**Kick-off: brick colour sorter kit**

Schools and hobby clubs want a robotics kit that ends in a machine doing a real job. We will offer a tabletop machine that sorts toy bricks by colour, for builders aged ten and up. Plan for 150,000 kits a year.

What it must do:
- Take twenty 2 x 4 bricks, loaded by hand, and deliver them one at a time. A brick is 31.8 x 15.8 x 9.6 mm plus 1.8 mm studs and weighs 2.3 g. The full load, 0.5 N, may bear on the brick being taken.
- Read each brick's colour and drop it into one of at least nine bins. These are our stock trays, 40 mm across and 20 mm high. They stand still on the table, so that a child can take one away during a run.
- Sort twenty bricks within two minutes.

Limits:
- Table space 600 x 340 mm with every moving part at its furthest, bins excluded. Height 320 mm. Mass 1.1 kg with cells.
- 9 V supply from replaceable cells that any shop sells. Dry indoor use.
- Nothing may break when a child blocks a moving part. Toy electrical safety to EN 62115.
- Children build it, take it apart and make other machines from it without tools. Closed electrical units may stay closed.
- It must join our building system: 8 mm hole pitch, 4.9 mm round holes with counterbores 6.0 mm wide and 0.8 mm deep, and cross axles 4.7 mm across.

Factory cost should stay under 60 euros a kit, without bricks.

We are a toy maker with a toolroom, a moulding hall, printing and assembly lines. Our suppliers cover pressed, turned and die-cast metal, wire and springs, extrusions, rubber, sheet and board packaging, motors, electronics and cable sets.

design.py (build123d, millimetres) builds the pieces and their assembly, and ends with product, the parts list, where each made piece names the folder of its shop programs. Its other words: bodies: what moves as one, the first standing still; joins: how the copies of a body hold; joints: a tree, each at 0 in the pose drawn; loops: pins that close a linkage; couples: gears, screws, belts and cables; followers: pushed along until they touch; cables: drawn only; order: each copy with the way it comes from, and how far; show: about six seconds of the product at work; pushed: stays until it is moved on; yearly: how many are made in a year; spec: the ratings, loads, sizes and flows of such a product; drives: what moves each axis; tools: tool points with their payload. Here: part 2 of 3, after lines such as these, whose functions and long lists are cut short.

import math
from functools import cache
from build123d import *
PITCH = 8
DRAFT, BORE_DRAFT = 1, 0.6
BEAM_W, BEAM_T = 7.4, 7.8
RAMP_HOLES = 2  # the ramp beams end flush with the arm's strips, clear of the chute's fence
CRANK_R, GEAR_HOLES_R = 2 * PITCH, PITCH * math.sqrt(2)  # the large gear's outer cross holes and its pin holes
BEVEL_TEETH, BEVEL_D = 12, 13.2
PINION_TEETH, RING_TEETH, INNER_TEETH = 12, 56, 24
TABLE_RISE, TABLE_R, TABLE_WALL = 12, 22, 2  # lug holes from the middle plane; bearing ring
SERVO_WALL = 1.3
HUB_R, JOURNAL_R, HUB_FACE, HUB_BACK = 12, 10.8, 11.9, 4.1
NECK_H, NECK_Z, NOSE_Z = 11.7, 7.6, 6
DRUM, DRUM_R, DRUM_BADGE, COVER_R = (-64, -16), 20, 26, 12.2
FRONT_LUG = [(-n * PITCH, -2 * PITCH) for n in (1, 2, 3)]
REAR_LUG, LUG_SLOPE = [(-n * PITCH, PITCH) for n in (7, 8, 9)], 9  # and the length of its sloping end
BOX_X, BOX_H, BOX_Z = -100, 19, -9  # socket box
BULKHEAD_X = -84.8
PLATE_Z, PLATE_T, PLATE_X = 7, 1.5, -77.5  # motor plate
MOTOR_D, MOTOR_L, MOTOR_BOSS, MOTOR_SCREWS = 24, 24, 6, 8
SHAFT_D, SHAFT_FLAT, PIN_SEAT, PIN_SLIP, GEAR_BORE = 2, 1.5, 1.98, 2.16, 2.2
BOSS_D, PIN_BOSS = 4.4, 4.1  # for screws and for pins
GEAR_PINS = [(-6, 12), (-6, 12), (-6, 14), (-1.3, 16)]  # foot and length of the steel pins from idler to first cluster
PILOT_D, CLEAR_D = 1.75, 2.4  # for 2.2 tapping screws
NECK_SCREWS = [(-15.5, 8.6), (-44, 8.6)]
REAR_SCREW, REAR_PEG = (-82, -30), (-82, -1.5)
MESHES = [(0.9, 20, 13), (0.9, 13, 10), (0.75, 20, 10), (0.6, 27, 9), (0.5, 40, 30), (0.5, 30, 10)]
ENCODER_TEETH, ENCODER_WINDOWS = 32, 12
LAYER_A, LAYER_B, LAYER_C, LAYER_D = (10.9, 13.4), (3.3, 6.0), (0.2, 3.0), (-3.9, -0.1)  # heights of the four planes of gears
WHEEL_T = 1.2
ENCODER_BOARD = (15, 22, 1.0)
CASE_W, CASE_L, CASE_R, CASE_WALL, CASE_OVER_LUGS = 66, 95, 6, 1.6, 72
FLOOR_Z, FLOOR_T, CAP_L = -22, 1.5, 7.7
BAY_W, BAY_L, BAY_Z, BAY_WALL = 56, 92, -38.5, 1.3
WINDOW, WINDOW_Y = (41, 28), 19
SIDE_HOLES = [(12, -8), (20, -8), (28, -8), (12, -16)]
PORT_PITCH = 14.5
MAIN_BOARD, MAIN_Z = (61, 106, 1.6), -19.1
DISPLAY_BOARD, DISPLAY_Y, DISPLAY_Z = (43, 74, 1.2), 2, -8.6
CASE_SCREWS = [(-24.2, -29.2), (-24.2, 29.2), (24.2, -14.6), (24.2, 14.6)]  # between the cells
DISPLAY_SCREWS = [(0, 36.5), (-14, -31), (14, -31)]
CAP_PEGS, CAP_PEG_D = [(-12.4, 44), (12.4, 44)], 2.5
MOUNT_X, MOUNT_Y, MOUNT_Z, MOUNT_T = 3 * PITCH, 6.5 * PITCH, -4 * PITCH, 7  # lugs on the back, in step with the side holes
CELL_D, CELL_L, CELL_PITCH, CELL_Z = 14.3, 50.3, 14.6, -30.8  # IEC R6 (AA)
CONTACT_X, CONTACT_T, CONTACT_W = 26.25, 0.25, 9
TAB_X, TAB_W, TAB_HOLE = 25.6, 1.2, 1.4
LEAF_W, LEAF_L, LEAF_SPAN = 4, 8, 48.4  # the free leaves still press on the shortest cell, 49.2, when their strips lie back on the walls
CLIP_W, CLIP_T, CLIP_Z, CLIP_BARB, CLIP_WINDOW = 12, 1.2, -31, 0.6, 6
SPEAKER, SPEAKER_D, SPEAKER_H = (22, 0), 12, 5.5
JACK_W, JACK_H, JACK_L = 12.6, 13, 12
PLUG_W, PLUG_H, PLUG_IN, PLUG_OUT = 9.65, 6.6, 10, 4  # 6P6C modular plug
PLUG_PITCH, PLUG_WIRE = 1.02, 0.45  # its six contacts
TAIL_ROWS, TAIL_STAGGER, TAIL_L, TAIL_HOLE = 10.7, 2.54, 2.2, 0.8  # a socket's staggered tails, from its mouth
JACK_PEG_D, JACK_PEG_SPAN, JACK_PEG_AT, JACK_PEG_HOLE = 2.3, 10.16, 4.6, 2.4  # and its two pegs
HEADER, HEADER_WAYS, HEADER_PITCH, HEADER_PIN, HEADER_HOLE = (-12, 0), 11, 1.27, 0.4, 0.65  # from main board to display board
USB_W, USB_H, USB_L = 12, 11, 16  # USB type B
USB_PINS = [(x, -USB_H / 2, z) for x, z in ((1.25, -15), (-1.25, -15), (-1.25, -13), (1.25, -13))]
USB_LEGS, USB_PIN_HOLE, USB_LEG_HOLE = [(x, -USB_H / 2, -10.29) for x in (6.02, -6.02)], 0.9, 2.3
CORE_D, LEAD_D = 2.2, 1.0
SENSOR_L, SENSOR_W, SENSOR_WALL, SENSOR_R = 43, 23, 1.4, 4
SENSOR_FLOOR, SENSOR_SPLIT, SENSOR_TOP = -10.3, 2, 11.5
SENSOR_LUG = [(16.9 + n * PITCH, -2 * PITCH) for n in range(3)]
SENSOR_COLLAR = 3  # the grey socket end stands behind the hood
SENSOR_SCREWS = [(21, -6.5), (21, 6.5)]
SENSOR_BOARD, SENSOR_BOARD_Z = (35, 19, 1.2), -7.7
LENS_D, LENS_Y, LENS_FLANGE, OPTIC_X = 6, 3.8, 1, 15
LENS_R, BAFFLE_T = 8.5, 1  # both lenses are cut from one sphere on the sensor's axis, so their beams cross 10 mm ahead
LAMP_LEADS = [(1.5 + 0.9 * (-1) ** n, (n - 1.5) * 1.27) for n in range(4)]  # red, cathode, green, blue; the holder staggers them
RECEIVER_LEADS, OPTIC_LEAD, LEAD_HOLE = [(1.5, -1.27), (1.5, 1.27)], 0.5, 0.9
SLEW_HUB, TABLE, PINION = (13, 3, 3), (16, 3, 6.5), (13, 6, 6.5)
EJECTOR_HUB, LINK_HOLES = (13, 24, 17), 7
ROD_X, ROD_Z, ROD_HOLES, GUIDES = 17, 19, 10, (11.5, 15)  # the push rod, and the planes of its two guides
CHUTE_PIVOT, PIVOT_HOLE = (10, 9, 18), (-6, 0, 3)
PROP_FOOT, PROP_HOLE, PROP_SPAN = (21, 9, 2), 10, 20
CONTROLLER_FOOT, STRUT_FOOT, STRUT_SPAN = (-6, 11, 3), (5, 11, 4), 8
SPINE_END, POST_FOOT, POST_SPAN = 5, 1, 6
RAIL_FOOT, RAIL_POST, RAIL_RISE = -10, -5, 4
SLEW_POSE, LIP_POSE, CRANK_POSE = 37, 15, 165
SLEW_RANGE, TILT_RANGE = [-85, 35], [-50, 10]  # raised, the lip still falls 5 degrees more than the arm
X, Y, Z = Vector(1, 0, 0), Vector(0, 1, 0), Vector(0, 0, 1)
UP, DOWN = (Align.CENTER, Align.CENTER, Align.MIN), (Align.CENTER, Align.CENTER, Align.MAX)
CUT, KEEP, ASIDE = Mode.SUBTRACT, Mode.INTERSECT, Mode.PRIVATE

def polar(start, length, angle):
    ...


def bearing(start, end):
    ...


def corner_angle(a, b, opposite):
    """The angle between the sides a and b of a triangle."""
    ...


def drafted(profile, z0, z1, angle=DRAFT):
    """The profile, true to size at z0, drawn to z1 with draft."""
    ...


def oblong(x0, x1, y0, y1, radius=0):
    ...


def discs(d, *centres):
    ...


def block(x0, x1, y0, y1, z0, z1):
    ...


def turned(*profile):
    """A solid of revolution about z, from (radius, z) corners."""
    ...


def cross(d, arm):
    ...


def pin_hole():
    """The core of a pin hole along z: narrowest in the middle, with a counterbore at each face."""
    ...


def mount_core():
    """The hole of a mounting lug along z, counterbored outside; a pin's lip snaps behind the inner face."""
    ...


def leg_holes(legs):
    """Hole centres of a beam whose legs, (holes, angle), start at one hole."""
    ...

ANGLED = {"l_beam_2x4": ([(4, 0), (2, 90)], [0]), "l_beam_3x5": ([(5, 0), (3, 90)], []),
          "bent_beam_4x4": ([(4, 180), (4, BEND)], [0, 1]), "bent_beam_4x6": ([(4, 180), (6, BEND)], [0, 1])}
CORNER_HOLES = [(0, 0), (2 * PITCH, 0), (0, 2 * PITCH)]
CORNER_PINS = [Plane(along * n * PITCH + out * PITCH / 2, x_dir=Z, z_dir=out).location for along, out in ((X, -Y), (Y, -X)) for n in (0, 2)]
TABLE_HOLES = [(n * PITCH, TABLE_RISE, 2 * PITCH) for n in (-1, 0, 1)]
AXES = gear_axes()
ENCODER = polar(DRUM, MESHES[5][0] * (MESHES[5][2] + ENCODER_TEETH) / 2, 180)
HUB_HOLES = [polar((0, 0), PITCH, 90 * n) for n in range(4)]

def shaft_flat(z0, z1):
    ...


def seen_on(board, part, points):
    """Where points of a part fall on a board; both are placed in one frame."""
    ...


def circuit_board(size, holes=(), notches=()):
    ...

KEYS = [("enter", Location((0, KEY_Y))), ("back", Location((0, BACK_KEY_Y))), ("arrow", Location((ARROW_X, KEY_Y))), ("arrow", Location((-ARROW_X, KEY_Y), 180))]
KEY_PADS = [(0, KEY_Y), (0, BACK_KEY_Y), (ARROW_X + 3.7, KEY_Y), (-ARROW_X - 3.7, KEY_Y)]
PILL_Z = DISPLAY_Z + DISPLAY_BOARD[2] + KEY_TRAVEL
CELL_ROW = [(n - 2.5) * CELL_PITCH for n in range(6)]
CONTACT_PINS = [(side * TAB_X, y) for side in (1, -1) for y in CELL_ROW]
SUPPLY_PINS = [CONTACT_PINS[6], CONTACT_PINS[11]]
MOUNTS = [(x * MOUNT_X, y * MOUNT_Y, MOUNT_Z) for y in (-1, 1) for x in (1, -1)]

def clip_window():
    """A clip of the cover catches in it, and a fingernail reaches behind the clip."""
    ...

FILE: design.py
def make_controller_body():
    """The dark floor, with the cell bay and four mounting lugs below it."""
    under = FLOOR_Z - FLOOR_T
    with BuildPart() as body:
        for end in (1, -1):
            for x in (-1, 1):
                reach = sorted((end * (BAY_L / 2 - 1), end * (MOUNT_Y + BEAM_W / 2 + 0.3)))
                lug = drafted(oblong(*sorted((x * (MOUNT_X + BEAM_T / 2), x * (MOUNT_X + BEAM_T / 2 - MOUNT_T))), *reach), under, MOUNT_Z - BEAM_W / 2, 0.7)
                add(lug.fillet(BEAM_W / 2, [lug.edges().group_by(Axis.Z)[0].sort_by(Axis(origin=(0, 0, 0), direction=end * Y))[-1]]))
        add(drafted(oblong(-CASE_W / 2, CASE_W / 2, -CASE_L / 2, CASE_L / 2), under, FLOOR_Z))
        add(drafted(oblong(-BAY_W / 2, BAY_W / 2, -BAY_L / 2, BAY_L / 2, 1), under, BAY_Z, 0.7))
        add(drafted(oblong(BAY_WALL - BAY_W / 2, BAY_W / 2 - BAY_WALL, BAY_WALL - BAY_L / 2, BAY_L / 2 - BAY_WALL), BAY_Z, under, 0.7), mode=CUT)
        for side in (1, -1):
            inside = CASE_W / 2 - CASE_WALL - 0.15
            add(drafted(oblong(*sorted((side * inside, side * (inside - 1.2))), 6 - CASE_L / 2, CASE_L / 2 - 6), FLOOR_Z, FLOOR_Z + 2))
            add(drafted(discs(CAP_PEG_D, *[(x, side * y) for x, y in CAP_PEGS]), FLOOR_Z, MAIN_Z))
        for n in range(-3, 4):  # cradles between and beside the cells
            add(drafted(oblong(-12, 12, n * CELL_PITCH - 0.8 - 0.4 * (n == -3), n * CELL_PITCH + 0.8 + 0.4 * (n == 3)), under, under - 4))
        add(drafted(discs(BOSS_D + 0.8, *CASE_SCREWS), FLOOR_Z, MAIN_Z))
        add(drafted(discs(CLEAR_D, *CASE_SCREWS), under, MAIN_Z, -DRAFT), mode=CUT)
        with Locations(*[(x, y, under) for x, y in CONTACT_PINS]):
            Cylinder(TAB_HOLE / 2, FLOOR_T, align=UP, mode=CUT)
        with Locations(*[Plane(at, z_dir=(at[0], 0, 0)).location for at in MOUNTS]):
            add(mount_core(), mode=CUT)
        with PolarLocations(0, 2):
            add(clip_window(), mode=CUT)
    return body.part


def cover_window():
    """The core that comes up through the cover to form a clip's barb."""
    return drafted(oblong(-CLIP_W / 2, CLIP_W / 2, BAY_L / 2 - 1.6, BAY_L / 2), CLIP_Z + 0.1, BAY_Z - FLOOR_T, -0.7)


def make_cell_cover():
    face, hook = BAY_L / 2, CLIP_Z + 0.1
    with BuildPart() as cover:
        add(drafted(oblong(0.2 - BAY_W / 2, BAY_W / 2 - 0.2, 0.2 - face, face - 0.2, 1) + oblong(-CLIP_W / 2 - 2, CLIP_W / 2 + 2, -face - CLIP_T, face + CLIP_T), BAY_Z, BAY_Z - FLOOR_T))
        with BuildSketch(Plane.YZ, mode=ASIDE) as clip:
            Polygon((face, BAY_Z), (face + CLIP_T, BAY_Z), (face + CLIP_T - 0.2, hook + 2.2), (face + 0.2, hook + 2.2), (face - CLIP_BARB - 0.1, hook + 0.4), (face - CLIP_BARB - 0.1, hook), (face, hook), align=None)
        arm = extrude(clip.sketch, amount=CLIP_W / 2, both=True, mode=ASIDE)
        with PolarLocations(0, 2):
            add(arm)
            add(cover_window(), mode=CUT)
    return cover.part


PORTS = [(n - 1.5) * PORT_PITCH for n in range(4)]
BOARD_TOP = MAIN_Z + MAIN_BOARD[2]
CAP_FOOT = CASE_L / 2 + 0.1


def cap_body(inset):
    """An end cap opens toward -z; its y points to the controller's back."""
    with BuildPart() as body:
        with BuildSketch(mode=ASIDE) as outline:
            add(oblong(inset + 0.2 - CASE_W / 2, CASE_W / 2 - 0.2 - inset, inset + 0.2, FLOOR_T - FLOOR_Z - 0.1 - inset))
            fillet(outline.vertices().group_by(Axis.Y)[0], CASE_R - inset)
            fillet(outline.vertices().group_by(Axis.Y)[-1], CASE_R / 2 - inset)
        add(drafted(outline.sketch, 0, CAP_L - inset))
        if not inset:
            fillet(body.edges().group_by(Axis.Z)[-1], 1.2)
    return body.part


def cap_peg_cores():
    return [Solid.make_cylinder(CAP_PEG_D / 2 + 0.1, CASE_W, Plane((x, -BOARD_TOP, y - CAP_FOOT), z_dir=Y)) for x, y in CAP_PEGS]


def end_cap(sockets):
    with BuildPart() as cap:
        add(cap_body(0))
        add(cap_body(FLOOR_T), mode=CUT)
        add(drafted(oblong(-19, 19, -FLOOR_Z - FLOOR_T - 0.3, -FLOOR_Z + 0.1), CAP_L - FLOOR_T, 0))
        add(drafted(oblong(-18.8, 18.8, -FLOOR_Z - FLOOR_T - 0.1, -FLOOR_Z - 0.05), 0, -7))
        add(cap_peg_cores(), mode=CUT)
        for x, (width, height) in zip(PORTS, sockets):
            add(drafted(oblong(x - width / 2 - 0.15, x + width / 2 + 0.15, -BOARD_TOP - height - 0.15, 0.15 - BOARD_TOP), CAP_L - FLOOR_T, CAP_L, -DRAFT), mode=CUT)
    return cap.part


def make_motor_cap():
    return end_cap([(JACK_W, JACK_H)] * 3 + [(USB_W, USB_H)])


def make_sensor_cap():
    return end_cap([(JACK_W, JACK_H)] * 4)


HEADER_ROW = [((n - (HEADER_WAYS - 1) / 2) * HEADER_PITCH, 0) for n in range(HEADER_WAYS)]
HEADER_HOLES = [(HEADER[0] + x, HEADER[1]) for x, _ in HEADER_ROW]


def make_main_board():
    """Four notches clear the lower pin holes of the face, and the pins in them."""
    sockets = [holes for place in JACKS.values() for holes in socket_holes(Pos(), place)]
    usb = [(USB_PIN_HOLE, seen_on(Pos(), USB, USB_PINS)), (USB_LEG_HOLE, seen_on(Pos(), USB, USB_LEGS))]
    notch = oblong(CASE_OVER_LUGS / 2 - PITCH - 0.3, CASE_W, -BEAM_T / 2 - 0.5, BEAM_T / 2 + 0.5, 1)
    notches = [Location((0, side * SIDE_HOLES[3][0]), turn) * notch for side in (1, -1) for turn in (0, 180)]
    return circuit_board(MAIN_BOARD, [(CLEAR_D, CASE_SCREWS), (TAB_HOLE, SUPPLY_PINS), (HEADER_HOLE, HEADER_HOLES), *sockets, *usb], notches)


def make_display_board():
    return circuit_board(DISPLAY_BOARD, [(d, [(x, y - DISPLAY_Y) for x, y in holes]) for d, holes in ((CLEAR_D, DISPLAY_SCREWS), (HEADER_HOLE, HEADER_HOLES))])


# ================================================================ colour sensor
HOOD_L, SENSOR_END = SENSOR_L - SENSOR_WALL - 0.1, SENSOR_L - SENSOR_WALL + SENSOR_COLLAR
LENS_TOP = LENS_FLANGE + 0.1 + LENS_R - math.sqrt(LENS_R ** 2 - (LENS_Y + LENS_D / 2) ** 2)


def sensor_hood(inset, x0, x1):
    with BuildPart() as body:
        add(drafted(oblong(x0, x1, inset - SENSOR_W / 2, SENSOR_W / 2 - inset), SENSOR_SPLIT, SENSOR_TOP - inset))
        fillet(body.edges().group_by(Axis.Z)[-1].filter_by(Axis.X), SENSOR_R - inset)
    return body.part


def sensor_room(inset):
    return drafted(oblong(inset, SENSOR_END - inset * SENSOR_COLLAR / SENSOR_WALL, inset - SENSOR_W / 2, SENSOR_W / 2 - inset), SENSOR_SPLIT, SENSOR_FLOOR + inset)


def lens_cores():
    return [Solid.make_cylinder(LENS_D / 2 - 0.03, SENSOR_L, Plane((SENSOR_WALL + 0.5, side * LENS_Y, 0), z_dir=-X)) for side in (1, -1)]


def sensor_window():
    return block(SENSOR_L - SENSOR_WALL - 0.5, 2 * SENSOR_L, 0.6 - JACK_W / 2, JACK_W / 2 - 0.6, 0.6 - JACK_H / 2, JACK_H / 2 - 0.6)


def make_sensor_body():
    (first, depth), (last, _) = SENSOR_LUG[0], SENSOR_LUG[2]
    with BuildPart() as body:
        add(drafted(oblong(first - BEAM_W / 2 - 0.2, last + BEAM_W / 2 + 0.2, -BEAM_T / 2, BEAM_T / 2), SENSOR_FLOOR, depth - BEAM_W / 2, 0.7))
        fillet(body.edges().group_by(Axis.Z)[0].filter_by(Axis.Y), BEAM_W / 2)
        outside = sensor_room(0)
        add(outside.fillet(2, outside.edges().group_by(Axis.Z)[0].filter_by(Axis.X)))
        add(sensor_room(SENSOR_WALL), mode=CUT)
        add(sensor_hood(SENSOR_WALL + 0.1, 0, SENSOR_WALL))
        add(sensor_hood(0, SENSOR_L - SENSOR_WALL, SENSOR_END))
        add(drafted(discs(BOSS_D + 0.6, *SENSOR_SCREWS), SENSOR_FLOOR + SENSOR_WALL, SENSOR_BOARD_Z))
        add(drafted(discs(CLEAR_D, *SENSOR_SCREWS), SENSOR_FLOOR, SENSOR_BOARD_Z, -DRAFT), mode=CUT)
        add([*lens_cores(), sensor_window()], mode=CUT)
        with Locations(*[Location((x, 0, z), (90, 0, 0)) for x, z in SENSOR_LUG]):
            add(pin_hole(), mode=CUT)
    return body.part


def make_sensor_hood():
    end = SENSOR_BOARD_Z + SENSOR_BOARD[2]
    with BuildPart() as hood:
        add(sensor_hood(0, 0, HOOD_L))
        add(sensor_hood(SENSOR_WALL, -1, SENSOR_L + 1), mode=CUT)
        # A baffle between lamp and receiver clocks both lenses by their flats; two ribs across it keep them in their seats.
        top, flange = SENSOR_WALL + LENS_TOP + 0.05, SENSOR_WALL + LENS_FLANGE + 0.05
        baffle = oblong(top, top + 1, -1.5, 1.5) + oblong(SENSOR_WALL + 0.3, OPTIC_X, -BAFFLE_T / 2, BAFFLE_T / 2)
        add(drafted(baffle, -LENS_D / 2, SENSOR_TOP - 1, -BORE_DRAFT))
        add(drafted(oblong(flange, flange + 1, -LENS_Y - 2, LENS_Y + 2), LENS_D / 2 + 0.1, SENSOR_TOP - 1, -BORE_DRAFT))
        add(drafted(discs(BOSS_D, *SENSOR_SCREWS), end, SENSOR_TOP - 1, -0.7))
        add(drafted(discs(PILOT_D, *SENSOR_SCREWS), end, end + 12, BORE_DRAFT), mode=CUT)
    return hood.part


def make_lens():
    """Its x points away from the sensor's axis, on which the centre of its curved face lies."""
    r = LENS_D / 2
    with BuildPart() as lens:
        add(drafted(discs(LENS_D, (0, 0)), LENS_FLANGE, LENS_TOP))
        with Locations(Location((-LENS_Y, 0, LENS_TOP - LENS_R), (0, 0, 180))):
            Sphere(LENS_R, mode=KEEP)
        add(turned((0, -SENSOR_WALL - 0.3), (r - 0.3, -SENSOR_WALL - 0.3), (r, -SENSOR_WALL), (r, 0), (r + 0.7, 0), (r + 0.7, LENS_FLANGE), (0, LENS_FLANGE)))
        add(block(-LENS_D, BAFFLE_T / 2 + 0.2 - LENS_Y, -LENS_D, LENS_D, 0, LENS_FLANGE), mode=CUT)
    return lens.part


SENSOR_CARD = Pos(SENSOR_L - SENSOR_WALL - 0.4 - SENSOR_BOARD[0] / 2, 0, SENSOR_BOARD_Z)
LAMP, RECEIVER = Pos(OPTIC_X, LENS_Y), Pos(OPTIC_X, -LENS_Y)


def make_sensor_board():
    optics = [(LEAD_HOLE, seen_on(SENSOR_CARD, place, leads)) for place, leads in ((LAMP, LAMP_LEADS), (RECEIVER, RECEIVER_LEADS))]
    return circuit_board(SENSOR_BOARD, [(CLEAR_D, seen_on(SENSOR_CARD, Pos(), SENSOR_SCREWS)), *optics, *socket_holes(SENSOR_CARD, SENSOR_SOCKET)])


# ================================================================ bought parts
def screw(d, length, head, height, point):
    with BuildPart() as body:
        add(turned((0, -length), (d / 2 - point / 2, -length), (d / 2, point - length), (d / 2, 0), (head / 2, 0), (head / 2, height / 2), (head / 3, height), (0, height)))
        with BuildSketch(Plane.XY.offset(height)):
            add(cross(d, d / 4))
        extrude(amount=-height / 2, mode=CUT)
    return body.part


def make_tapping_screw(length):
    return screw(2.2, length, 4.2, 1.8, 1.8)


def make_motor_screw():
    return screw(2, 4, 4, 1.6, 0.25)


def make_gear_pin(length):
    return turned((0, 0), (SHAFT_D / 2 - 0.2, 0), (SHAFT_D / 2, 0.2), (SHAFT_D / 2, length - 0.2), (SHAFT_D / 2 - 0.2, length), (0, length))


MOTOR_TAGS = [(-MOTOR_D / 2 + 2, y, -MOTOR_L - 0.6) for y in (-3, 3)]


def make_motor_can():
    """The stator of the brushed motor, below its mounting face."""
    with BuildPart() as can:
        Cylinder(MOTOR_D / 2, MOTOR_L, align=DOWN)
        fillet(can.edges().filter_by(GeomType.CIRCLE), 1)
        Cylinder(MOTOR_BOSS / 2, PLATE_T, align=UP)
        with Locations(*MOTOR_TAGS):
            Box(2, 1.5, 1.2)
        with Locations((0, 0, -4)):
            Cylinder(7.5, MOTOR_L - 6, align=DOWN, mode=CUT)
        with Locations((0, 0, 1 - MOTOR_L)):
            Cylinder(SHAFT_D / 2 + 0.03, 2 * MOTOR_L, align=UP, mode=CUT)
        with Locations((0, MOTOR_SCREWS, 0), (0, -MOTOR_SCREWS, 0)):
            Cylinder(1, 3.5, align=DOWN, mode=CUT)
    return can.part


def make_motor_rotor():
    with BuildPart() as rotor:
        with Locations((0, 0, 1.2 - MOTOR_L)):
            Cylinder(SHAFT_D / 2, MOTOR_L - 1.2 + LAYER_A[1] - PLATE_Z, align=UP)
        with Locations((0, 0, -4.1)):
            Cylinder(7.2, MOTOR_L - 6.2, align=DOWN)
        add(shaft_flat(*[z - PLATE_Z for z in LAYER_A]), mode=CUT)
    return rotor.part


PLUG_Y = -1.5  # the plug's middle below the socket's
BLADE_Y = PLUG_Y - PLUG_H / 2
LATCH = (0.8, 4.2)  # the latch stands to one side


def socket_tails(upright=False):
    """Where contacts 1 to 6 leave a socket: through its base, or through its back if it stands upright."""
    row = [((2.5 - n) * PLUG_PITCH, TAIL_STAGGER * (n % 2)) for n in range(6)]
    return [(x, BLADE_Y - PLUG_WIRE / 2 + step, -JACK_L) if upright else (x, -JACK_H / 2, step - TAIL_ROWS) for x, step in row]


def socket_pegs(upright=False):
    return [(x, JACK_H / 4, -JACK_L) if upright else (x, -JACK_H / 2, -JACK_PEG_AT) for x in (JACK_PEG_SPAN / 2, -JACK_PEG_SPAN / 2)]


def socket_holes(board, socket, upright=False):
    return [(TAIL_HOLE, seen_on(board, socket, socket_tails(upright))), (JACK_PEG_HOLE, seen_on(board, socket, socket_pegs(upright)))]


def make_socket_contacts(upright=False):
    """A socket's six spring wires: they lie against the plug's blades, and their tails pass through the board."""
    half = PLUG_WIRE / 2
    with BuildPart() as wires:
        for x, y, z in socket_tails(upright):
            bend = 2 * PLUG_WIRE - JACK_L if upright else z
            add(block(x - half, x + half, BLADE_Y - PLUG_WIRE, BLADE_Y, bend - half, -PLUG_IN / 4))
            if upright:
                add(block(x - half, x + half, BLADE_Y - PLUG_WIRE, y + half, bend - half, bend + half))
                add(block(x - half, x + half, y - half, y + half, z - TAIL_L, bend))
            else:
                add(block(x - half, x + half, y - TAIL_L, BLADE_Y, z - half, z + half))
    return wires.part


def make_socket(upright=False):
    """A 6P6C socket, its mouth at z = 0."""
    with BuildPart() as socket:
        Box(JACK_W, JACK_H, JACK_L, align=DOWN)
        with Locations((0, PLUG_Y, 0)):
            Box(PLUG_W + 0.15, PLUG_H + 0.15, PLUG_IN, align=DOWN, mode=CUT)
        add(block(LATCH[0] - 0.1, LATCH[1] + 0.1, 0, 4, -PLUG_IN, 0), mode=CUT)
        add(block(LATCH[0] - 0.1, LATCH[1] + 0.1, 0, 4.8, -PLUG_IN, -2), mode=CUT)
        add(make_socket_contacts(upright), mode=CUT)
        with Locations(*[Plane(at, z_dir=-Z if upright else -Y) for at in socket_pegs(upright)]):
            Cylinder(JACK_PEG_D / 2, ENCODER_BOARD[2] if upright else TAIL_L, align=UP)
    return socket.part


def make_plug():
    top = PLUG_Y + PLUG_H / 2
    with BuildPart() as plug:
        with Locations((0, PLUG_Y, -PLUG_IN)):
            Box(PLUG_W, PLUG_H, PLUG_IN + PLUG_OUT, align=UP)
        with BuildSketch(Plane.YZ.offset(LATCH[0])):
            Polygon((top, 0.5 - PLUG_IN), (top + 1, 0.5 - PLUG_IN), (4.5, -2.1), (3.9, -2.1), (3.9, PLUG_OUT), (3.2, PLUG_OUT), (3.2, -3), (top, 2.5 - PLUG_IN), align=None)
        extrude(amount=LATCH[1] - LATCH[0], dir=X)
    return plug.part


def make_usb_socket():
    with BuildPart() as socket:
        Box(USB_W, USB_H, USB_L, align=DOWN)
        with BuildSketch():
            Rectangle(8.45, 7.8)
            Rectangle(5.6, 3.2, mode=CUT)
        extrude(amount=-9, mode=CUT)
        for feet, (width, length) in ((USB_PINS, (0.5, 0.5)), (USB_LEGS, (0.6, 1.8))):
            with Locations(*feet):
                Box(width, 2 * TAIL_L, length)
    return socket.part


FORK_L, FORK_W, FORK_H = 6.3, 5, 5.4


def make_optical_fork():
    """It stands on z = 0; its slot lies across y."""
    with BuildPart() as fork:
        Box(FORK_W, FORK_H, FORK_L, align=UP)
        with Locations((0, 0, 1.3)):
            Box(FORK_W, WHEEL_T + 0.8, FORK_L, align=UP, mode=CUT)
    return fork.part


def make_display():
    with BuildPart() as display:
        Box(WINDOW[0] + 1.6, WINDOW[1] + 2, -CASE_WALL - 0.1 - DISPLAY_Z - DISPLAY_BOARD[2], align=UP)
    return display.part


def make_speaker():
    with BuildPart() as speaker:
        Cylinder(SPEAKER_D / 2, SPEAKER_H, align=UP)
        with Locations((0, 0, SPEAKER_H)):
            Hole(1.2, 1)
    return speaker.part


def make_cell():
    return turned((0, 0), (CELL_D / 2 - 0.4, 0), (CELL_D / 2, 0.5), (CELL_D / 2, CELL_L - 1.7), (CELL_D / 2 - 0.4, CELL_L - 1.2), (2.55, CELL_L - 1.2), (2.55, CELL_L), (0, CELL_L))


def cell_contact(places, tab_top, fold=0):
    """A strip against the +x wall of the bay. At each cell it has a leaf, drawn free, and a tab that passes through the floor."""
    nose, top, root = LEAF_SPAN / 2, FLOOR_Z - FLOOR_T, CELL_Z + 1 - LEAF_L
    with BuildPart() as contact:
        add(block(CONTACT_X, CONTACT_X + CONTACT_T, places[0] - CONTACT_W / 2, places[-1] + CONTACT_W / 2, root - 0.5, top))
        for y in places:
            add(block(TAB_X - CONTACT_T / 2, CONTACT_X, y - LEAF_W / 2, y + LEAF_W / 2, top - CONTACT_T, top))
            add(block(TAB_X - CONTACT_T / 2, TAB_X + CONTACT_T / 2, y - TAB_W / 2, y + TAB_W / 2, top, tab_top))
            if fold:
                add(block(TAB_X - fold, TAB_X, y - TAB_W / 2, y + TAB_W / 2, tab_top - CONTACT_T, tab_top))
            with BuildSketch(Plane.XZ.offset(-y)):
                bow = [(CONTACT_X, root), (nose, root + LEAF_L), (nose + CONTACT_T, root + LEAF_L + 1)]
                Polygon(*[(x + CONTACT_T, z) for x, z in bow], *bow[::-1], align=None)
            extrude(amount=LEAF_W / 2, both=True)
    return contact.part


def make_bridge_contact():
    """Its tabs are folded over the floor after fitting."""
    return cell_contact([-CELL_PITCH / 2, CELL_PITCH / 2], FLOOR_Z + CONTACT_T, fold=2)


def make_end_contact():
    """Its tab is soldered into the main board."""
    return cell_contact([0], BOARD_TOP + 0.8)


def make_header_pin():
    half = HEADER_PIN / 2
    with BuildPart() as post:
        add(block(-half, half, -half, half, -MAIN_BOARD[2] - 0.6, DISPLAY_Z - BOARD_TOP - 1.4))
    return post.part


def make_header():
    with BuildPart() as header:
        Box(HEADER_WAYS * HEADER_PITCH, 2.1, 2.5, align=UP)
        with Locations(*HEADER_ROW):
            add(make_header_pin(), mode=CUT)
    return header.part


def make_header_socket_blade():
    """It lies against its pin; its tail passes through the display board."""
    half = HEADER_PIN / 2
    with BuildPart() as blade:
        add(block(-half, half, half, HEADER_PIN, -4, 0))
        add(block(-half, half, -half, half, -half, DISPLAY_BOARD[2] + 0.6))
    return blade.part


def make_header_socket():
    with BuildPart() as socket:
        Box(HEADER_WAYS * HEADER_PITCH + 0.4, 2.1, 4.4, align=DOWN)
        with Locations(*HEADER_ROW):
            Box(2 * HEADER_PIN, 2 * HEADER_PIN, 4.4, align=DOWN, mode=CUT)
    return socket.part


def make_optic(leads):
    """A 5 mm lamp or receiver that looks along -x, on a right-angle holder."""
    with BuildPart() as optic:
        with BuildSketch():
            Polygon((0, 0), (0, 2.5), (-6, 2.5), (-6, 0), align=None)
            with Locations((-6, 0)):
                Circle(2.5)
            split(bisect_by=Plane.XZ, keep=Keep.BOTTOM)
        revolve(axis=Axis.X)
        add(block(0, 3, -3, 3, SENSOR_BOARD_Z + SENSOR_BOARD[2], 3))
        with Locations(*[(x, y, SENSOR_BOARD_Z + SENSOR_BOARD[2]) for x, y in leads]):
            Box(OPTIC_LEAD, OPTIC_LEAD, TAIL_L - 0.3, align=DOWN)
    return optic.part


# ================================================================ the list of pieces, and how they are put together
COLOURS = {"Light": "#a9adb1", "Dark": "#5b6064", "White": "#eeeeec", "Black": "#1d1d1f", "Blue": "#1268d0", "Orange": "#f5760f", "Case": "#d9dbde", "Tan": "#dcc893",
           "Red": "#d3161c", "Yellow": "#ecc80e", "Green": "#0a9447", "Pink": "#f05fb4", "Pale pink": "#f3aee3", "Magenta": "#a81fa0",
           "Purple": "#7a22a2", "Lavender": "#7f84dc"}
MATERIALS = {"PA6-GF30": ("output_idler", "third_cluster", "second_cluster"),  # their teeth bear up to 65 MPa when the hub is stalled
             "acetal (POM)": ("_pin", "axle_", "_cluster", "_idler", "hub_", "motor_pinion", "encoder_wheel", "turntable_top", "corner_"), "PA6": ("gear_24", "gear_40", "_12"),
             "TPE": ("rubber_",), "silicone": ("keypad",), "PC": ("lens",), "FR4": ("_board",)}
MOTOR = "brushed DC motor 9 V, 2 A stalled, 24 x 24, D shaft"
SOCKET = "6P6C modular socket, offset latch, "
HEADER_KIND = f"{HEADER_WAYS}-way {HEADER_PITCH} mm "
PIECES = {
    "Motor can": {"bought": MOTOR, "material": "mild steel S235", "finish": "zinc steel", "grams": 24,
                  "threads": [{"male": False, "d": 2, "pitch": 0.4, "from": [0, y, 0], "to": [0, y, -3.5]} for y in (MOTOR_SCREWS, -MOTOR_SCREWS)]},
    "Motor rotor": {"bought": MOTOR, "material": "mild steel S235", "finish": "copper", "grams": 12},
    "Motor screw": {"bought": "ISO7045 M2x4"},  # bought with a locking patch, which the name leaves out
    **{f"Gear pin {length}": {"bought": f"ISO2338 2x{length}"} for length in (10, 12, 14, 16)},
    **{f"Tapping screw {length}": {"bought": f"TAPPING 2.2x{length}"} for length in (6.5, 9.5, 13)},
    "Optical fork": {"bought": "slotted optical switch, two channels, 5 V", "finish": "black plastic", "grams": 0.3},
    "Socket": {"bought": SOCKET + "side entry", "finish": "grey plastic", "grams": 1.8},
    "Socket contacts": {"bought": SOCKET + "side entry", "material": "phosphor bronze", "finish": "brass"},
    "Upright socket": {"bought": SOCKET + "top entry", "finish": "grey plastic", "grams": 1.8},
    "Upright socket contacts": {"bought": SOCKET + "top entry", "material": "phosphor bronze", "finish": "brass"},
    "Header": {"bought": HEADER_KIND + "pin header", "finish": "black plastic", "grams": 0.2},
    "Header pin": {"bought": HEADER_KIND + "pin header", "material": "phosphor bronze", "finish": "brass"},
    "Header socket": {"bought": HEADER_KIND + "socket strip", "finish": "black plastic", "grams": 0.2},
    "Header socket blade": {"bought": HEADER_KIND + "socket strip", "material": "phosphor bronze", "finish": "brass"},
    "Cable plug": {"bought": "6P6C modular plug, offset latch", "finish": "clear", "material": "PC", "grams": 1},
    "USB socket": {"bought": "USB type B socket", "finish": "zinc steel", "inside": "black plastic", "grams": 3},
    "Display": {"bought": "graphic LCD 100 x 64, 3.3 V", "finish": "#4b4a32 plastic", "grams": 9},
    "Speaker": {"bought": "speaker 12 mm, 32 ohm 0.1 W", "finish": "black plastic", "grams": 1.5},
    "Carbon pill": {"bought": "conductive carbon pill 3 x 0.5, 100 ohm at most", "material": "silicone", "finish": "black rubber", "grams": 0.005},
    "Cell": {"bought": "CELL AA", "grams": 23},
    "Bridge contact": {"bought": "AA leaf contact, double, fold-over tabs", "material": "spring steel", "finish": "chrome", "grams": 0.7, "flexible": True, "set": True},
    "End contact": {"bought": "AA leaf contact, single, solder tab", "material": "spring steel", "finish": "chrome", "grams": 0.4, "flexible": True},
    "Colour lamp": {"bought": "RGB LED 5 mm, common cathode, 20 mA, in right-angle holder", "finish": "clear", "grams": 0.5},
    "Light receiver": {"bought": "phototransistor 5 mm, SFH300, in right-angle holder", "finish": "black plastic", "grams": 0.5},
}
PLACES, BODIES = {}, {"frame": []}
JOINS, JOINTS, COUPLES, CABLES, ORDER, SEATS, PEGS = [], [], [], [], [], [], []


def made(folder, colour, name=None):
    """Lists a piece that the shop makes; kit elements are named by colour and shape."""
    name = name or f"{colour} {folder.replace('_', ' ')}"
    material = next((m for m, marks in MATERIALS.items() if any(mark in folder for mark in marks)), "ABS")
    PIECES[name] = {"folder": folder, "material": material, "finish": f"{COLOURS[colour]} plastic" if colour in COLOURS else colour}
    return name


def own(folder, colour):
    return made(folder, colour, folder.replace("_", " ").capitalize())


def holes_of(folder):
    """The middles of a shape's round holes and of its cross holes."""
    origin = [(0, 0)]
    if folder in ANGLED:
        legs, crossed = ANGLED[folder]
        ends = [polar((0, 0), (legs[n][0] - 1) * PITCH, legs[n][1]) for n in crossed]
        return [hole for hole in leg_holes(legs) if hole not in ends], ends
    if folder.startswith("beam_"):
        return leg_holes([(int(folder.split("_")[-1]), 0)]), []
    if folder == "ramp_beam_3":
        return leg_holes([(RAMP_HOLES, 0)]), []
    if folder in ("bush", "half_bush", "gear_24", "pinion_12", "hub_gear"):
        return [], origin
    return {"cross_block": ([(PITCH, 0)], origin), "long_cross_block": ([(PITCH, 0), (2 * PITCH, 0)], origin), "corner_connector": (CORNER_HOLES, []),
            "end_connector": (origin, [(PITCH, 0)]), "elbow_connector": (origin, [(PITCH, 0), (0, PITCH)]), "rubber_joiner": ([], [(0, 0), (PITCH, 0)]),
            "axle_joiner": ([], [(0, 0, PITCH / 2), (0, 0, -PITCH / 2)]), "bevel_12": ([], [(0, 0, -0.75 * PITCH)]), "gear_40": ([], [(0, 0), (CRANK_R, 0)]),
            "hub_disc": (HUB_HOLES, []), "controller_body": (MOUNTS, []), "sensor_body": ([(x, 0, z) for x, z in SENSOR_LUG], []),
            "gear_shell": (FRONT_LUG + [(x, y, PITCH) for x, y in REAR_LUG], []),
            "plain_shell": ([(x, y, -PITCH) for x, y in REAR_LUG], []),
            "turntable_base": ([(x, side * z, -y) for x, y, z in TABLE_HOLES for side in (1, -1)], []),
            "turntable_top": ([(x, side * z, y) for x, y, z in TABLE_HOLES for side in (1, -1)], [])}.get(folder, ([], []))


def shanks_of(folder):
    """Each length of a shape that snaps into round holes or is pressed into cross holes: the join, its two ends."""
    if folder == "corner_connector":
        return [("snap", root.position, (root * Pos(0, 0, PITCH)).position) for root in CORNER_PINS]
    if folder.startswith("axle_") and folder[5:].isdigit():
        return [("press", Z * PITCH * int(folder[5:]) / 2, -Z * PITCH * int(folder[5:]) / 2)]
    spans = {"friction_pin": [("snap", -1, 1)], "smooth_pin": [("snap", -1, 1)], "long_pin": [("snap", -1, 0), ("snap", 1, 2)],
             "axle_pin": [("snap", -1, 0), ("press", 0, 1)], "smooth_axle_pin": [("snap", -1, 0), ("press", 0, 1)]}
    return [(join, Z * PITCH * a, Z * PITCH * b) for join, a, b in spans.get(folder, [])]


def point(frame, *at):
    return [round(v, 4) for v in (frame * Pos(Vector(*at))).position]


def heading(frame, way):
    return [round(v, 6) for v in (frame * Pos(way)).position - frame.position]


def spot(cell, z_dir=Z, x_dir=None):
    """A place on the grid; a cell counts holes."""
    return Plane(Vector(cell) * PITCH, x_dir=x_dir or (X if abs(z_dir.Z) > 0.5 else Z), z_dir=z_dir).location


class Bench:
    """A group that is built in a frame of its own. Each call is a step of the order; way is where the piece comes from."""

    def __init__(self, name, frame, body="frame"):
        self.name, self.frame, self.body, self.steps = name, frame, body, []

    def copy(self, piece, place, body=None):
        place, folder = self.frame * place, PIECES[piece].get("folder", "")
        PLACES.setdefault(piece, []).append(place)
        copy = f"{piece}-{len(PLACES[piece])}"
        BODIES.setdefault(body or self.body, []).append(copy)
        SEATS.extend((join, copy, point(place, hole)) for join, holes in zip(("snap", "press"), holes_of(folder)) for hole in holes)
        PEGS.extend((join, copy, point(place, a), point(place, b)) for join, a, b in shanks_of(folder))
        return copy

    def step(self, copies, way, travel):
        if isinstance(way, list):
            self.steps.append({"put": copies, "path": [heading(self.frame, move) for move in way]})
        else:
            self.steps.append({"put": copies, **({"from": heading(self.frame, way), "travel": travel} if self.steps else {})})

    def put(self, piece, places, way=Z, travel=10, body=None):
        several = isinstance(places, list)
        copies = [self.copy(piece, place, body) for place in (places if several else [places])]
        self.step(copies, way, travel)
        return copies if several else copies[0]

    def fit(self, group, way=Z, travel=10):
        ORDER.append({"group": group.name, "steps": group.steps})
        self.step(["@" + group.name], way, travel)

    def beam(self, colour, first, last, way, travel=10, holes=None, body=None):
        run = Vector(last) - Vector(first)
        return self.put(made(f"beam_{round(run.length) + 1}", colour), spot(first, holes or way, run), way, travel, body)

    def angled(self, colour, folder, corner, x_dir, y_dir, way, travel=10, body=None):
        return self.put(made(folder, colour), spot(corner, x_dir.cross(y_dir), x_dir), way, travel, body)

    def pins(self, way, *collars, body=None):
        return self.put(made("friction_pin", "Black"), [spot(cell, way) for cell in collars], way, body=body)

    def long_pins(self, way, *collars, through=False, colour="Black"):
        """The short end goes in, or the long one if it goes through two pieces."""
        return self.put(made("long_pin", colour), [spot(cell, -way if through else way) for cell in collars], way, 18 if through else 10)

    def axle(self, colour, middle, modules, way, travel=None, x_dir=None, body=None):
        return self.put(made(f"axle_{modules}", colour), spot(middle, way, x_dir), way, travel or modules * PITCH + 2, body)

    def bush(self, folder, cell, axis, way=None, travel=10, colour="Light", x_dir=None, body=None):
        return self.put(made(folder, colour), spot(cell, axis, x_dir), way or axis, travel, body)


def join(kind, one, *others):
    JOINS.extend([one, other, kind] for other in others)


def hinge(name, on, frame, axis=Z, moves=None, **more):
    JOINTS.append({"name": name, "type": "hinge", "on": on, "moves": moves or name, "at": point(frame, 0, 0), "axis": heading(frame, axis), **more})


def couple(follows, drive, ratio, follower, driver):
    COUPLES.append({"follows": follows, "drive": drive, "ratio": ratio, "between": [follower, driver]})


def meshing(angle, teeth, other_teeth, way):
    """The angle at which a gear lying that way meshes with one that stands at this angle."""
    return way + 180 - 180 / other_teeth + (way - angle) * teeth / other_teeth

# ================================================================ servo, controller and sensor, put together
TRAIN = [("output_idler", "White"), ("third_cluster", "White"), ("second_cluster", "White"), ("first_cluster", "White"), ("input_idler", "White")]
ENCODER_BOARD_X = BULKHEAD_X - 0.4 - ENCODER_BOARD[2]
ENCODER_BOARD_Z = BOX_Z + SERVO_WALL + ENCODER_BOARD[1] / 2
ENCODER_CARD = Plane((ENCODER_BOARD_X, DRUM[1], ENCODER_BOARD_Z), x_dir=Y, z_dir=X).location
SERVO_SOCKET = Plane((ENCODER_BOARD_X - JACK_L, DRUM[1], 0), x_dir=Z, z_dir=-X).location
FORK_Z, LEAD_PADS = LAYER_A[0] + WHEEL_T / 2, [(1, -1), (4.4, -1)]  # the motor's leads: y from the drum's axis, and z
SOCKETS = {}


def solder_connector(bench, board, piece, contact, place, row, way=Z):
    copies = [bench.copy(piece, place)] + [bench.copy(f"{piece} {contact}", place * Pos(*at)) for at in row]
    bench.step(copies, way, 10)
    join("solder", board, *copies)
    return copies[0]


def solder_socket(bench, board, name, piece, place, way=Z):
    SOCKETS[name] = (solder_connector(bench, board, piece, "contacts", place, [(0, 0)], way), bench.frame * place, bench.body)


def plug_in(bench, name):
    socket, mouth, body = SOCKETS[name]
    place = bench.frame.inverse() * mouth
    join("snap", bench.put("Cable plug", place, Vector(heading(place, Z)), PLUG_IN + 2, body), socket)


def servo(name, frame, angle, body, output, joint):
    """A servo on a body, with its hub at an angle in the body output. Its gears follow joint, the hub's hinge."""
    angles = [angle]
    for (_, teeth, next_teeth), here, there in zip(MESHES, AXES, AXES[1:]):
        angles.append(meshing(angles[-1], teeth, next_teeth, bearing(here, there)))
    places = [Location(at, turn) for at, turn in zip(AXES, angles)]
    rotor_body, wheel_body = f"{name} rotor", f"{name} encoder"

    board = Bench(f"{name} encoder board", frame, body)
    card = board.put(own("encoder_board", "green"), ENCODER_CARD)
    solder_socket(board, card, name, "Upright socket", SERVO_SOCKET, -X)
    join("solder", card, board.put("Optical fork", Plane((ENCODER_BOARD_X + ENCODER_BOARD[2], DRUM[1], FORK_Z), x_dir=Y, z_dir=X).location, X))

    drum = Bench(f"{name} drum", frame, body)
    carrier = drum.put(own("motor_carrier", "#83888c plastic"), Pos())
    can, rotor = drum.copy("Motor can", Pos(*DRUM, PLATE_Z)), drum.copy("Motor rotor", places[-1] * Pos(0, 0, PLATE_Z), rotor_body)
    drum.step([can, rotor], -Z, 28)
    drum.put("Motor screw", [Pos(*polar(DRUM, MOTOR_SCREWS, a), PLATE_Z + PLATE_T) for a in (90, 270)])
    drum.fit(board, Z, 22)
    wheel = drum.put(own("encoder_wheel", "Black"), Location(ENCODER, meshing(angles[-1], MESHES[5][2], ENCODER_TEETH, 180)), -Y, 32, wheel_body)
    join("press", carrier, *drum.put("Gear pin 10", [Pos(*at, PLATE_Z + 0.2) for at in (AXES[5], ENCODER)], Z, 12))
    pinion = drum.put(own("motor_pinion", "White"), places[-1], body=rotor_body)
    join("press", rotor, pinion)

    unit = Bench(f"{name} servo", frame, body)
    plain = unit.put(own("plain_shell", "Case"), Pos())
    for at, (foot, length) in zip(AXES[1:], GEAR_PINS):
        join("press", plain, unit.put(f"Gear pin {length}", Pos(*at, foot), Z, 14))
    gears = [unit.put(own("hub_gear", "Orange"), places[0], Z, 14, output)]
    for (folder, colour), place in zip(TRAIN, places[1:]):
        if folder == "first_cluster":  # it goes in through the drum's bridge, which covers the second
            unit.fit(drum, Z, 28)
        gears.append(unit.put(own(folder, colour), place, Z, 16, f"{name} {folder.replace('_', ' ')}"))
    unit.put(own("gear_shell", "Case"), Pos(), Z, 20)
    unit.put("Tapping screw 13", [Location((*at, -NECK_Z), (180, 0, 0)) for at in NECK_SCREWS], -Z, 16)
    for side in (Z, -Z):
        flip = Rot(0 if side == Z else 180, 0, 0)
        unit.put("Tapping screw 6.5", Pos(*REAR_SCREW) * flip * Pos(0, 0, HUB_FACE), side)
        join("press", gears[0], unit.put(own("hub_disc", "Orange"), places[0] * flip * Pos(0, 0, PITCH), side, body=output))

    hinges = [joint] + [f"{name} {folder.replace('_', ' ')}" for folder, _ in TRAIN] + [rotor_body]
    for n, (gear, (_, teeth, next_teeth)) in enumerate(zip(gears[1:] + [pinion], MESHES)):
        hinge(hinges[n + 1], body, frame * places[n + 1])
        couple(hinges[n + 1], hinges[n], -teeth / next_teeth, gear, gears[n])
    hinge(wheel_body, body, frame * Pos(*ENCODER))
    couple(wheel_body, rotor_body, -MESHES[5][2] / ENCODER_TEETH, wheel, pinion)
    for (x, y, z), (pad_y, pad_z), colour in zip(MOTOR_TAGS, LEAD_PADS, ("red", "black")):
        riser, y, pad_y = DRUM[0] - MOTOR_D / 2 - 3.5, DRUM[1] + y, DRUM[1] + pad_y
        way = [((DRUM[0] + x - 1, y, PLATE_Z + z), -X), ((riser, y, PLATE_Z + z + 4.5), Z), ((ENCODER_BOARD_X + ENCODER_BOARD[2], pad_y, pad_z), -X)]
        CABLES.append({"d": LEAD_D, "finish": f"{colour} plastic", "through": [[body, point(frame, at), heading(frame, to)] for at, to in way]})
    return unit, [can, rotor]


PORT_Y = CAP_FOOT + CAP_L


def port(x, end, height=JACK_H):
    return Plane((x, end * PORT_Y, BOARD_TOP + height / 2), x_dir=-end * X, z_dir=end * Y).location


JACKS = {name: port(x, end) for end, names in ((1, "ABC"), (-1, "1234")) for name, x in zip(names, PORTS)}
USB = port(PORTS[3], 1, USB_H)


def controller(frame):
    card = Bench("display board", frame)
    board = card.put(own("display_board", "green"), Pos(0, DISPLAY_Y, DISPLAY_Z))
    join("solder", board, card.put("Display", Pos(0, WINDOW_Y, DISPLAY_Z + DISPLAY_BOARD[2])))
    solder_connector(card, board, "Header socket", "blade", Pos(*HEADER, DISPLAY_Z), HEADER_ROW, -Z)

    face = Bench("controller face", frame)
    face.put(own("controller_face", "#bfbfc2 plastic"), Pos())
    for (kind, place), colour in zip(KEYS, ("#e8541c plastic", "Dark", "Light", "Light")):
        face.put(own(f"{kind}_key", colour), place, -Z, 26)
    keypad = Bench("keypad", frame)
    pills = keypad.put("Carbon pill", [Pos(*at, PILL_Z) for at in KEY_PADS])
    join("overmould", keypad.put(own("keypad", "grey rubber"), Pos()), *pills)
    face.fit(keypad, -Z, 26)
    face.fit(card, -Z, 26)
    face.put("Tapping screw 6.5", [Location((*at, DISPLAY_Z), (180, 0, 0)) for at in DISPLAY_SCREWS], -Z, 22)

    main = Bench("main board", frame)
    board = main.put(own("main_board", "green"), Pos(0, 0, MAIN_Z))
    for name, place in JACKS.items():
        solder_socket(main, board, name, "Socket", place)
    join("solder", board, main.put("USB socket", USB), main.put("Speaker", Pos(*SPEAKER, BOARD_TOP)))
    solder_connector(main, board, "Header", "pin", Pos(*HEADER, BOARD_TOP), HEADER_ROW)
    for folder, end in (("motor_cap", 1), ("sensor_cap", -1)):
        main.put(own(folder, "Dark"), Plane((0, end * CAP_FOOT, 0), x_dir=end * X, z_dir=end * Y).location, end * Y, 16)

    unit = Bench("controller", frame)
    body = unit.put(own("controller_body", "Dark"), Pos())
    cusps = [Location((0, (n - 2) * CELL_PITCH), 180 * (n % 2)) for n in range(5)]
    ends = unit.put("End contact", [Location((0, y), 180) for _, y in SUPPLY_PINS], -Z, 24)
    for contact in unit.put("Bridge contact", cusps, -Z, 20):
        join("stake", contact, body)  # its tabs are folded over, not upset
    unit.fit(main)
    join("solder", board, *ends)
    unit.fit(face, Z, 24)
    unit.put("Tapping screw 13", [Location((*at, FLOOR_Z - FLOOR_T), (180, 0, 0)) for at in CASE_SCREWS], -Z, 30)
    for side, y in zip((1, -1) * 3, CELL_ROW):
        unit.put("Cell", Plane((-side * CELL_L / 2, y, CELL_Z), z_dir=side * X).location, -Z, 18)
    join("snap", unit.put(own("cell_cover", "Dark"), Pos(), -Z, 12), body)
    return unit


SENSOR_SOCKET = Plane((SENSOR_L - SENSOR_WALL - 0.2, 0, 0), x_dir=Y, z_dir=X).location


def sensor(frame):
    card = Bench("sensor board", frame)
    board = card.put(own("sensor_board", "green"), SENSOR_CARD)
    solder_socket(card, board, "sensor", "Socket", SENSOR_SOCKET)
    join("solder", board, card.put("Colour lamp", LAMP), card.put("Light receiver", RECEIVER))

    unit = Bench("sensor", frame)
    body = unit.put(own("sensor_body", "#8d9296 plastic"), Pos())
    join("press", body, *unit.put(own("lens", "clear"), [Plane((SENSOR_WALL, side * LENS_Y, 0), x_dir=side * Y, z_dir=X).location for side in (1, -1)], [4 * X, 16 * Z]))
    unit.fit(card, Z, 20)
    unit.put(own("sensor_hood", "White"), Pos(), Z, 18)
    unit.put("Tapping screw 9.5", [Location((*at, SENSOR_FLOOR), (180, 0, 0)) for at in SENSOR_SCREWS], -Z, 20)
    return unit


# ================================================================ frames of the machine; each slope follows from the triangle that sets it
# Chute and arm both fall by 5 in 12, or 22.6 degrees
def side_view(cell):
    return cell[0], cell[2]


def propped(pivot, foot, reach, span):
    """The slope of a line that is hinged at pivot, and propped from foot by a strut of that span at that reach."""
    pivot, foot = side_view(pivot), side_view(foot)
    return bearing(pivot, foot) + corner_angle(reach, math.dist(pivot, foot), span)


GRID = Pos(0, 0, BEAM_T / 2)
PROP_TOP = (PROP_HOLE - PIVOT_HOLE[0], -PIVOT_HOLE[2])
SLOPE = propped(CHUTE_PIVOT, PROP_FOOT, math.hypot(*PROP_TOP), PROP_SPAN) - bearing((0, 0), PROP_TOP)
CHUTE = GRID * spot(CHUTE_PIVOT) * Rot(0, -SLOPE, 0) * spot(-Vector(PIVOT_HOLE))
LEAN = propped(CONTROLLER_FOOT, STRUT_FOOT, 2 * MOUNT_Y / PITCH, STRUT_SPAN)
CONTROLLER = GRID * spot(CONTROLLER_FOOT) * Rot(0, -LEAN, 0) * Rot(0, 0, -90) * Pos(0, MOUNT_Y, -MOUNT_Z)
TURNTABLE = GRID * spot(TABLE)
ARM = TURNTABLE * Rot(0, 0, SLEW_POSE - 90) * Pos(0, 0, TABLE_RISE)
HEEL, POST_TOP = (-2, 0, -3), (-8, 0, 1)  # holes of the arm's back that sit on the spine and on the posts
BACK_RUN = Vector(POST_TOP) - Vector(HEEL)
DROOP = corner_angle(SPINE_END - POST_FOOT, BACK_RUN.length, POST_SPAN) - bearing((0, 0), (-BACK_RUN.X, BACK_RUN.Z))
BACK = ARM * spot((SPINE_END, 0, 0)) * Rot(0, DROOP, 0) * spot(-Vector(HEEL))
LIP = BACK * Rot(0, LIP_POSE, 0)
RAIL_SLOPE = math.asin((RAIL_RISE - 2) / (RAIL_POST - RAIL_FOOT))
RAIL = BACK * spot((RAIL_FOOT, 0, 1)) * Rot(0, math.degrees(RAIL_SLOPE), 0)


def cell_in(frame, other, *cell):
    """A cell of another frame, counted in this one."""
    return (frame.inverse() * other * spot(cell)).position / PITCH


# ================================================================ slew drive and right side frame
base = Bench("base", GRID)
PINION_ANGLE = meshing(SLEW_POSE - 90, RING_TEETH, PINION_TEETH, bearing(TABLE, PINION))
SHAFT_X = X.rotate(Axis.Z, PINION_ANGLE)
HUB_ANGLE = PINION_ANGLE + 180 / BEVEL_TEETH
HUB_X = X.rotate(Axis.Y, HUB_ANGLE)
APEX = (*PINION[:2], SLEW_HUB[2])
slew_servo, SLEW_MOTOR = servo("slew", GRID * spot(SLEW_HUB, Y, X), HUB_ANGLE, "frame", "slew hub", "slew hub")
base.fit(slew_servo)
base.axle("Light", SLEW_HUB, 5, -Y, x_dir=HUB_X, body="slew hub")
base.bush("half_bush", (13, 4.75, 3), Y, x_dir=HUB_X, body="slew hub")
HUB_BEVEL = base.put(made("bevel_12", "Light"), spot(APEX, Y, HUB_X), Y, body="slew hub")
base.long_pins(Y, (12, 3.5, 5))
base.beam("Light", (10, 4, 5), (18, 4, 5), Y, 18)
base.long_pins(-Y, (11, 2.5, 5), through=True)
base.pins(-Y, (10, 2.5, 5), (4, 1.5, 2), (6, 1.5, 2))
base.beam("Light", (10, 2, 5), (18, 2, 5), -Y)
base.bush("gear_24", (13, 1, 3), -Y, x_dir=HUB_X, body="slew hub")
base.beam("Light", (0, 1, 2), (10, 1, 2), -Y)
base.angled("Light", "corner_connector", (0, 0, 2), X, -Y, -Y)
base.angled("Light", "corner_connector", (5, 0, 2), -X, -Y, -Y)
base.angled("Light", "corner_connector", (8, 0, 2), X, -Y, -Y)
base.pins(Y, (4, 4.5, 2))
base.long_pins(Y, (5, 4.5, 2), (10, 4.5, 5), colour="Blue")
base.beam("Dark", (10, 5, 5), (14, 5, 5), Y, 18)
base.beam("Light", (0, 5, 2), (10, 5, 2), Y, 18)
base.pins(Y, (3, 5.5, 2), (6, 5.5, 2))
base.long_pins(Y, (8, 5.5, 2), (10, 5.5, 2), colour="Blue")
base.angled("Dark", "corner_connector", (0, 6, 2), X, Y, Y)
base.beam("Dark", (3, 6, 2), (3, 6, 4), Y)
base.angled("Dark", "l_beam_3x5", (5, 6, 2), X, Z, Y, 18)
base.beam("Dark", (10, 6, 2), (10, 6, 8), Y, 18)
base.angled("Dark", "corner_connector", (13, 6, 5), -X, Y, Y)

sill = Bench("right sill", GRID)
sill.beam("Dark", (7, 7, 2), (21, 7, 2), Y)
sill.put(made("axle_pin", "Blue"), spot((14, 6.5, 2), -Y), -Y)
sill.angled("Dark", "cross_block", (14, 6, 2), -X, Y, -Y)
sill.angled("Dark", "corner_connector", (9, 8, 2), -X, Y, Y)
base.fit(sill, Y)

SHAFT_BEVEL = base.put(made("bevel_12", "Light"), spot(APEX, -Z, SHAFT_X), [4 * Z, 16 * X], body="pinion")
base.bush("half_bush", (13, 6, 4.25), Z, X, x_dir=SHAFT_X, body="pinion")
base.axle("Black", (13, 6, 4), 6, Z, x_dir=SHAFT_X, body="pinion")
base.bush("half_bush", (13, 6, 5.75), Z, travel=14, x_dir=SHAFT_X, body="pinion")
SLEW_PINION = base.bush("pinion_12", PINION, Z, colour="Black", x_dir=SHAFT_X, body="pinion")

table = Bench("turntable", TURNTABLE)
TABLE_BASE = table.put(own("turntable_base", "Dark"), Pos())
RING = table.put(own("turntable_top", "Black"), Rot(0, 0, SLEW_POSE - 90), body="arm")
join("snap", RING, TABLE_BASE)
base.fit(table, Z, 20)
for side in (1, -1):
    base.long_pins(side * Y, *[(TABLE[0] + n, TABLE[1] + 2.5 * side, 5) for n in (-1, 1)], through=True, colour="Blue")
hinge("slew", "frame", TURNTABLE, moves="arm", range=SLEW_RANGE)
hinge("pinion", "frame", GRID * spot(PINION))
hinge("slew hub", "frame", GRID * spot(SLEW_HUB), Y)
couple("pinion", "slew", -RING_TEETH / PINION_TEETH, SLEW_PINION, RING)
couple("slew hub", "pinion", 1, HUB_BEVEL, SHAFT_BEVEL)

base.pins(Y, (10, 6.5, 8))
base.beam("Dark", (10, 7, 6), (10, 7, 18), Y)
base.long_pins(Y, (10, 7.5, 6), through=True, colour="Blue")
base.put(made("axle_pin", "Blue"), spot((10, 7.5, 7), Y), Y)
base.bush("axle_joiner", (10, 8.5, 7), Y, colour="Black")
base.axle("Black", (10, 9.5, 7), 2, Y, 10)
base.bush("axle_joiner", (10, 10.5, 7), Y, colour="Black")
base.put(made("axle_pin", "Blue"), spot((10, 11.5, 7), -Y), Y)

# ================================================================ left side frame, tower and feet
BRACKETS = [EJECTOR_HUB[2] - 3, EJECTOR_HUB[2] - 1]  # the heights of the ejector servo's outer lug holes
left = Bench("left frame", GRID)
left.beam("Light", (0, 12, 2), (14, 12, 2), Y)
left.pins(-Y, (8, 11.5, 2), (10, 11.5, 2))
left.angled("Light", "corner_connector", (0, 11, 2), X, -Y, -Y)
left.angled("Dark", "l_beam_3x5", (10, 11, 2), Z, -X, -Y)
left.beam("Dark", (13, 11, 2), (21, 11, 2), -Y)
left.angled("Dark", "corner_connector", (17, 10, 2), -X, -Y, -Y)
left.pins(Y, (10, 11.5, 4), (10, 11.5, 6))
left.beam("Dark", (10, 12, 4), (10, 12, 16), Y)
left.beam("Light", (0, 13, 2), (6, 13, 2), Y)
left.long_pins(Y, (13, 12.5, 2), (14, 12.5, 2), (1, 13.5, 2), (5, 13.5, 2), through=True)
left.angled("Light", "corner_connector", (9, 13, 2), -X, Y, Y)
left.angled("Dark", "l_beam_3x5", (15, 13, 2), Z, -X, Y)
left.pins(Y, (0, 13.5, 2), (15, 13.5, 5), (15, 13.5, 6))
left.beam("Dark", (0, 14, 2), (0, 14, 4), Y)
left.angled("Dark", "l_beam_3x5", (5, 14, 2), -X, Z, Y)
left.beam("Dark", (15, 14, 5), (15, 14, ROD_Z), Y)
left.long_pins(Y, (15, 14.5, BRACKETS[1]), (15, 14.5, ROD_Z), through=True, colour="Blue")
left.pins(Y, (15, 14.5, BRACKETS[0]))
left.angled("Dark", "l_beam_3x5", (15, 13, ROD_Z), -Z, -X, -Y)
left.long_pins(Y, (13, 14.5, ROD_Z), through=True)
left.beam("Dark", (13, GUIDES[1], ROD_Z), (ROD_X, GUIDES[1], ROD_Z), Y)  # the push rod's rear guide
left.pins(Y, (10, 12.5, 15), (10, 12.5, 16))
left.angled("Dark", "l_beam_2x4", (10, 13, 15), Z, X, Y)  # its cross hole holds the chute's axle
left.pins(Y, (18, 11.5, 2), (20, 11.5, 2))
left.angled("Dark", "l_beam_2x4", (18, 12, 2), X, Z, Y)  # holds the prop's axle
base.fit(left, Y)
base.beam("Light", (-1, -2, 2), (-1, 12, 2), -X)

base.pins(-Z, (9, 8, 1.5), (9, 10, 1.5), (9, 13, 1.5), (9, 15, 1.5))
base.beam("White", (9, 8, 1), (9, 20, 1), -Z)
base.pins(-Z, (9, 18, 0.5), (9, 20, 0.5))
base.angled("Dark", "l_beam_3x5", (9, 22, 0), -Y, X, -Z)
base.long_pins(-Z, (0, 0, 1.5), (0, -2, 1.5), (5, -2, 1.5), colour="Light")
base.long_pins(-Z, *[(i, j, 1.5) for i, j in ((8, -2), (8, 0), (10, 0), (0, 9), (0, 11), (15, 10), (17, 10))])
base.pins(-Z, (2, 0, 1.5), (3, 0, 1.5))
for first, last in (((0, -2), (0, 0)), ((1, 0), (3, 0)), ((5, -2), (5, 0)), ((8, -2), (8, 0)), ((0, 9), (0, 11)), ((15, 10), (17, 10))):
    base.beam("Light", (*first, 1), (*last, 1), -Z, 18)
base.angled("Dark", "bent_beam_4x4", (0, 0, 0), Y, -X, -Z)
base.beam("White", (2, -2, 0), (10, -2, 0), -Z)
base.angled("Dark", "l_beam_3x5", (12, 0, 0), -X, Y, -Z)
base.angled("Dark", "l_beam_3x5", (0, 11, 0), -X, -Y, -Z)
base.beam("Dark", (15, 10, 0), (21, 10, 0), -Z)

# ================================================================ delivery arm: the servo is its back, and the lip is pinned to the hub
arm = Bench("arm", BACK, "arm")
tilt_servo, TILT_MOTOR = servo("tilt", BACK * spot((0, 0, 0), -Y, X), -LIP_POSE, "arm", "lip", "tilt")
arm.fit(tilt_servo)
plug_in(arm, "tilt")
hinge("tilt", "arm", BACK, -Y, "lip", range=TILT_RANGE)
arm.beam("Dark", (-13, 0, 1), (-7, 0, 1), Z, holes=Y)
arm.long_pins(Y, (-7, 1.5, 1), (-3, 0.5, -2), through=True)
arm.long_pins(-Y, (-9, -1.5, 1), (-2, -0.5, -2), through=True)
arm.angled("Dark", "l_beam_2x4", (HEEL[0], -1, -2), -Z, -X, -Y)
arm.long_pins(Y, (HEEL[0], -0.5, HEEL[2]))
spine = Bench("spine", ARM, "arm")
spine.beam("Dark", (-3, 0, 0), (SPINE_END, 0, 0), Y)
spine.long_pins(-Y, (-2, -0.5, 0), (2, -0.5, 0), through=True)
for side in (1, -1):
    spine.beam("Dark", (-2, side, 0), (2, side, 0), side * Y)
arm.fit(spine, Y, 18)
arm.angled("Dark", "l_beam_2x4", (HEEL[0], 1, -2), -Z, -X, Y)
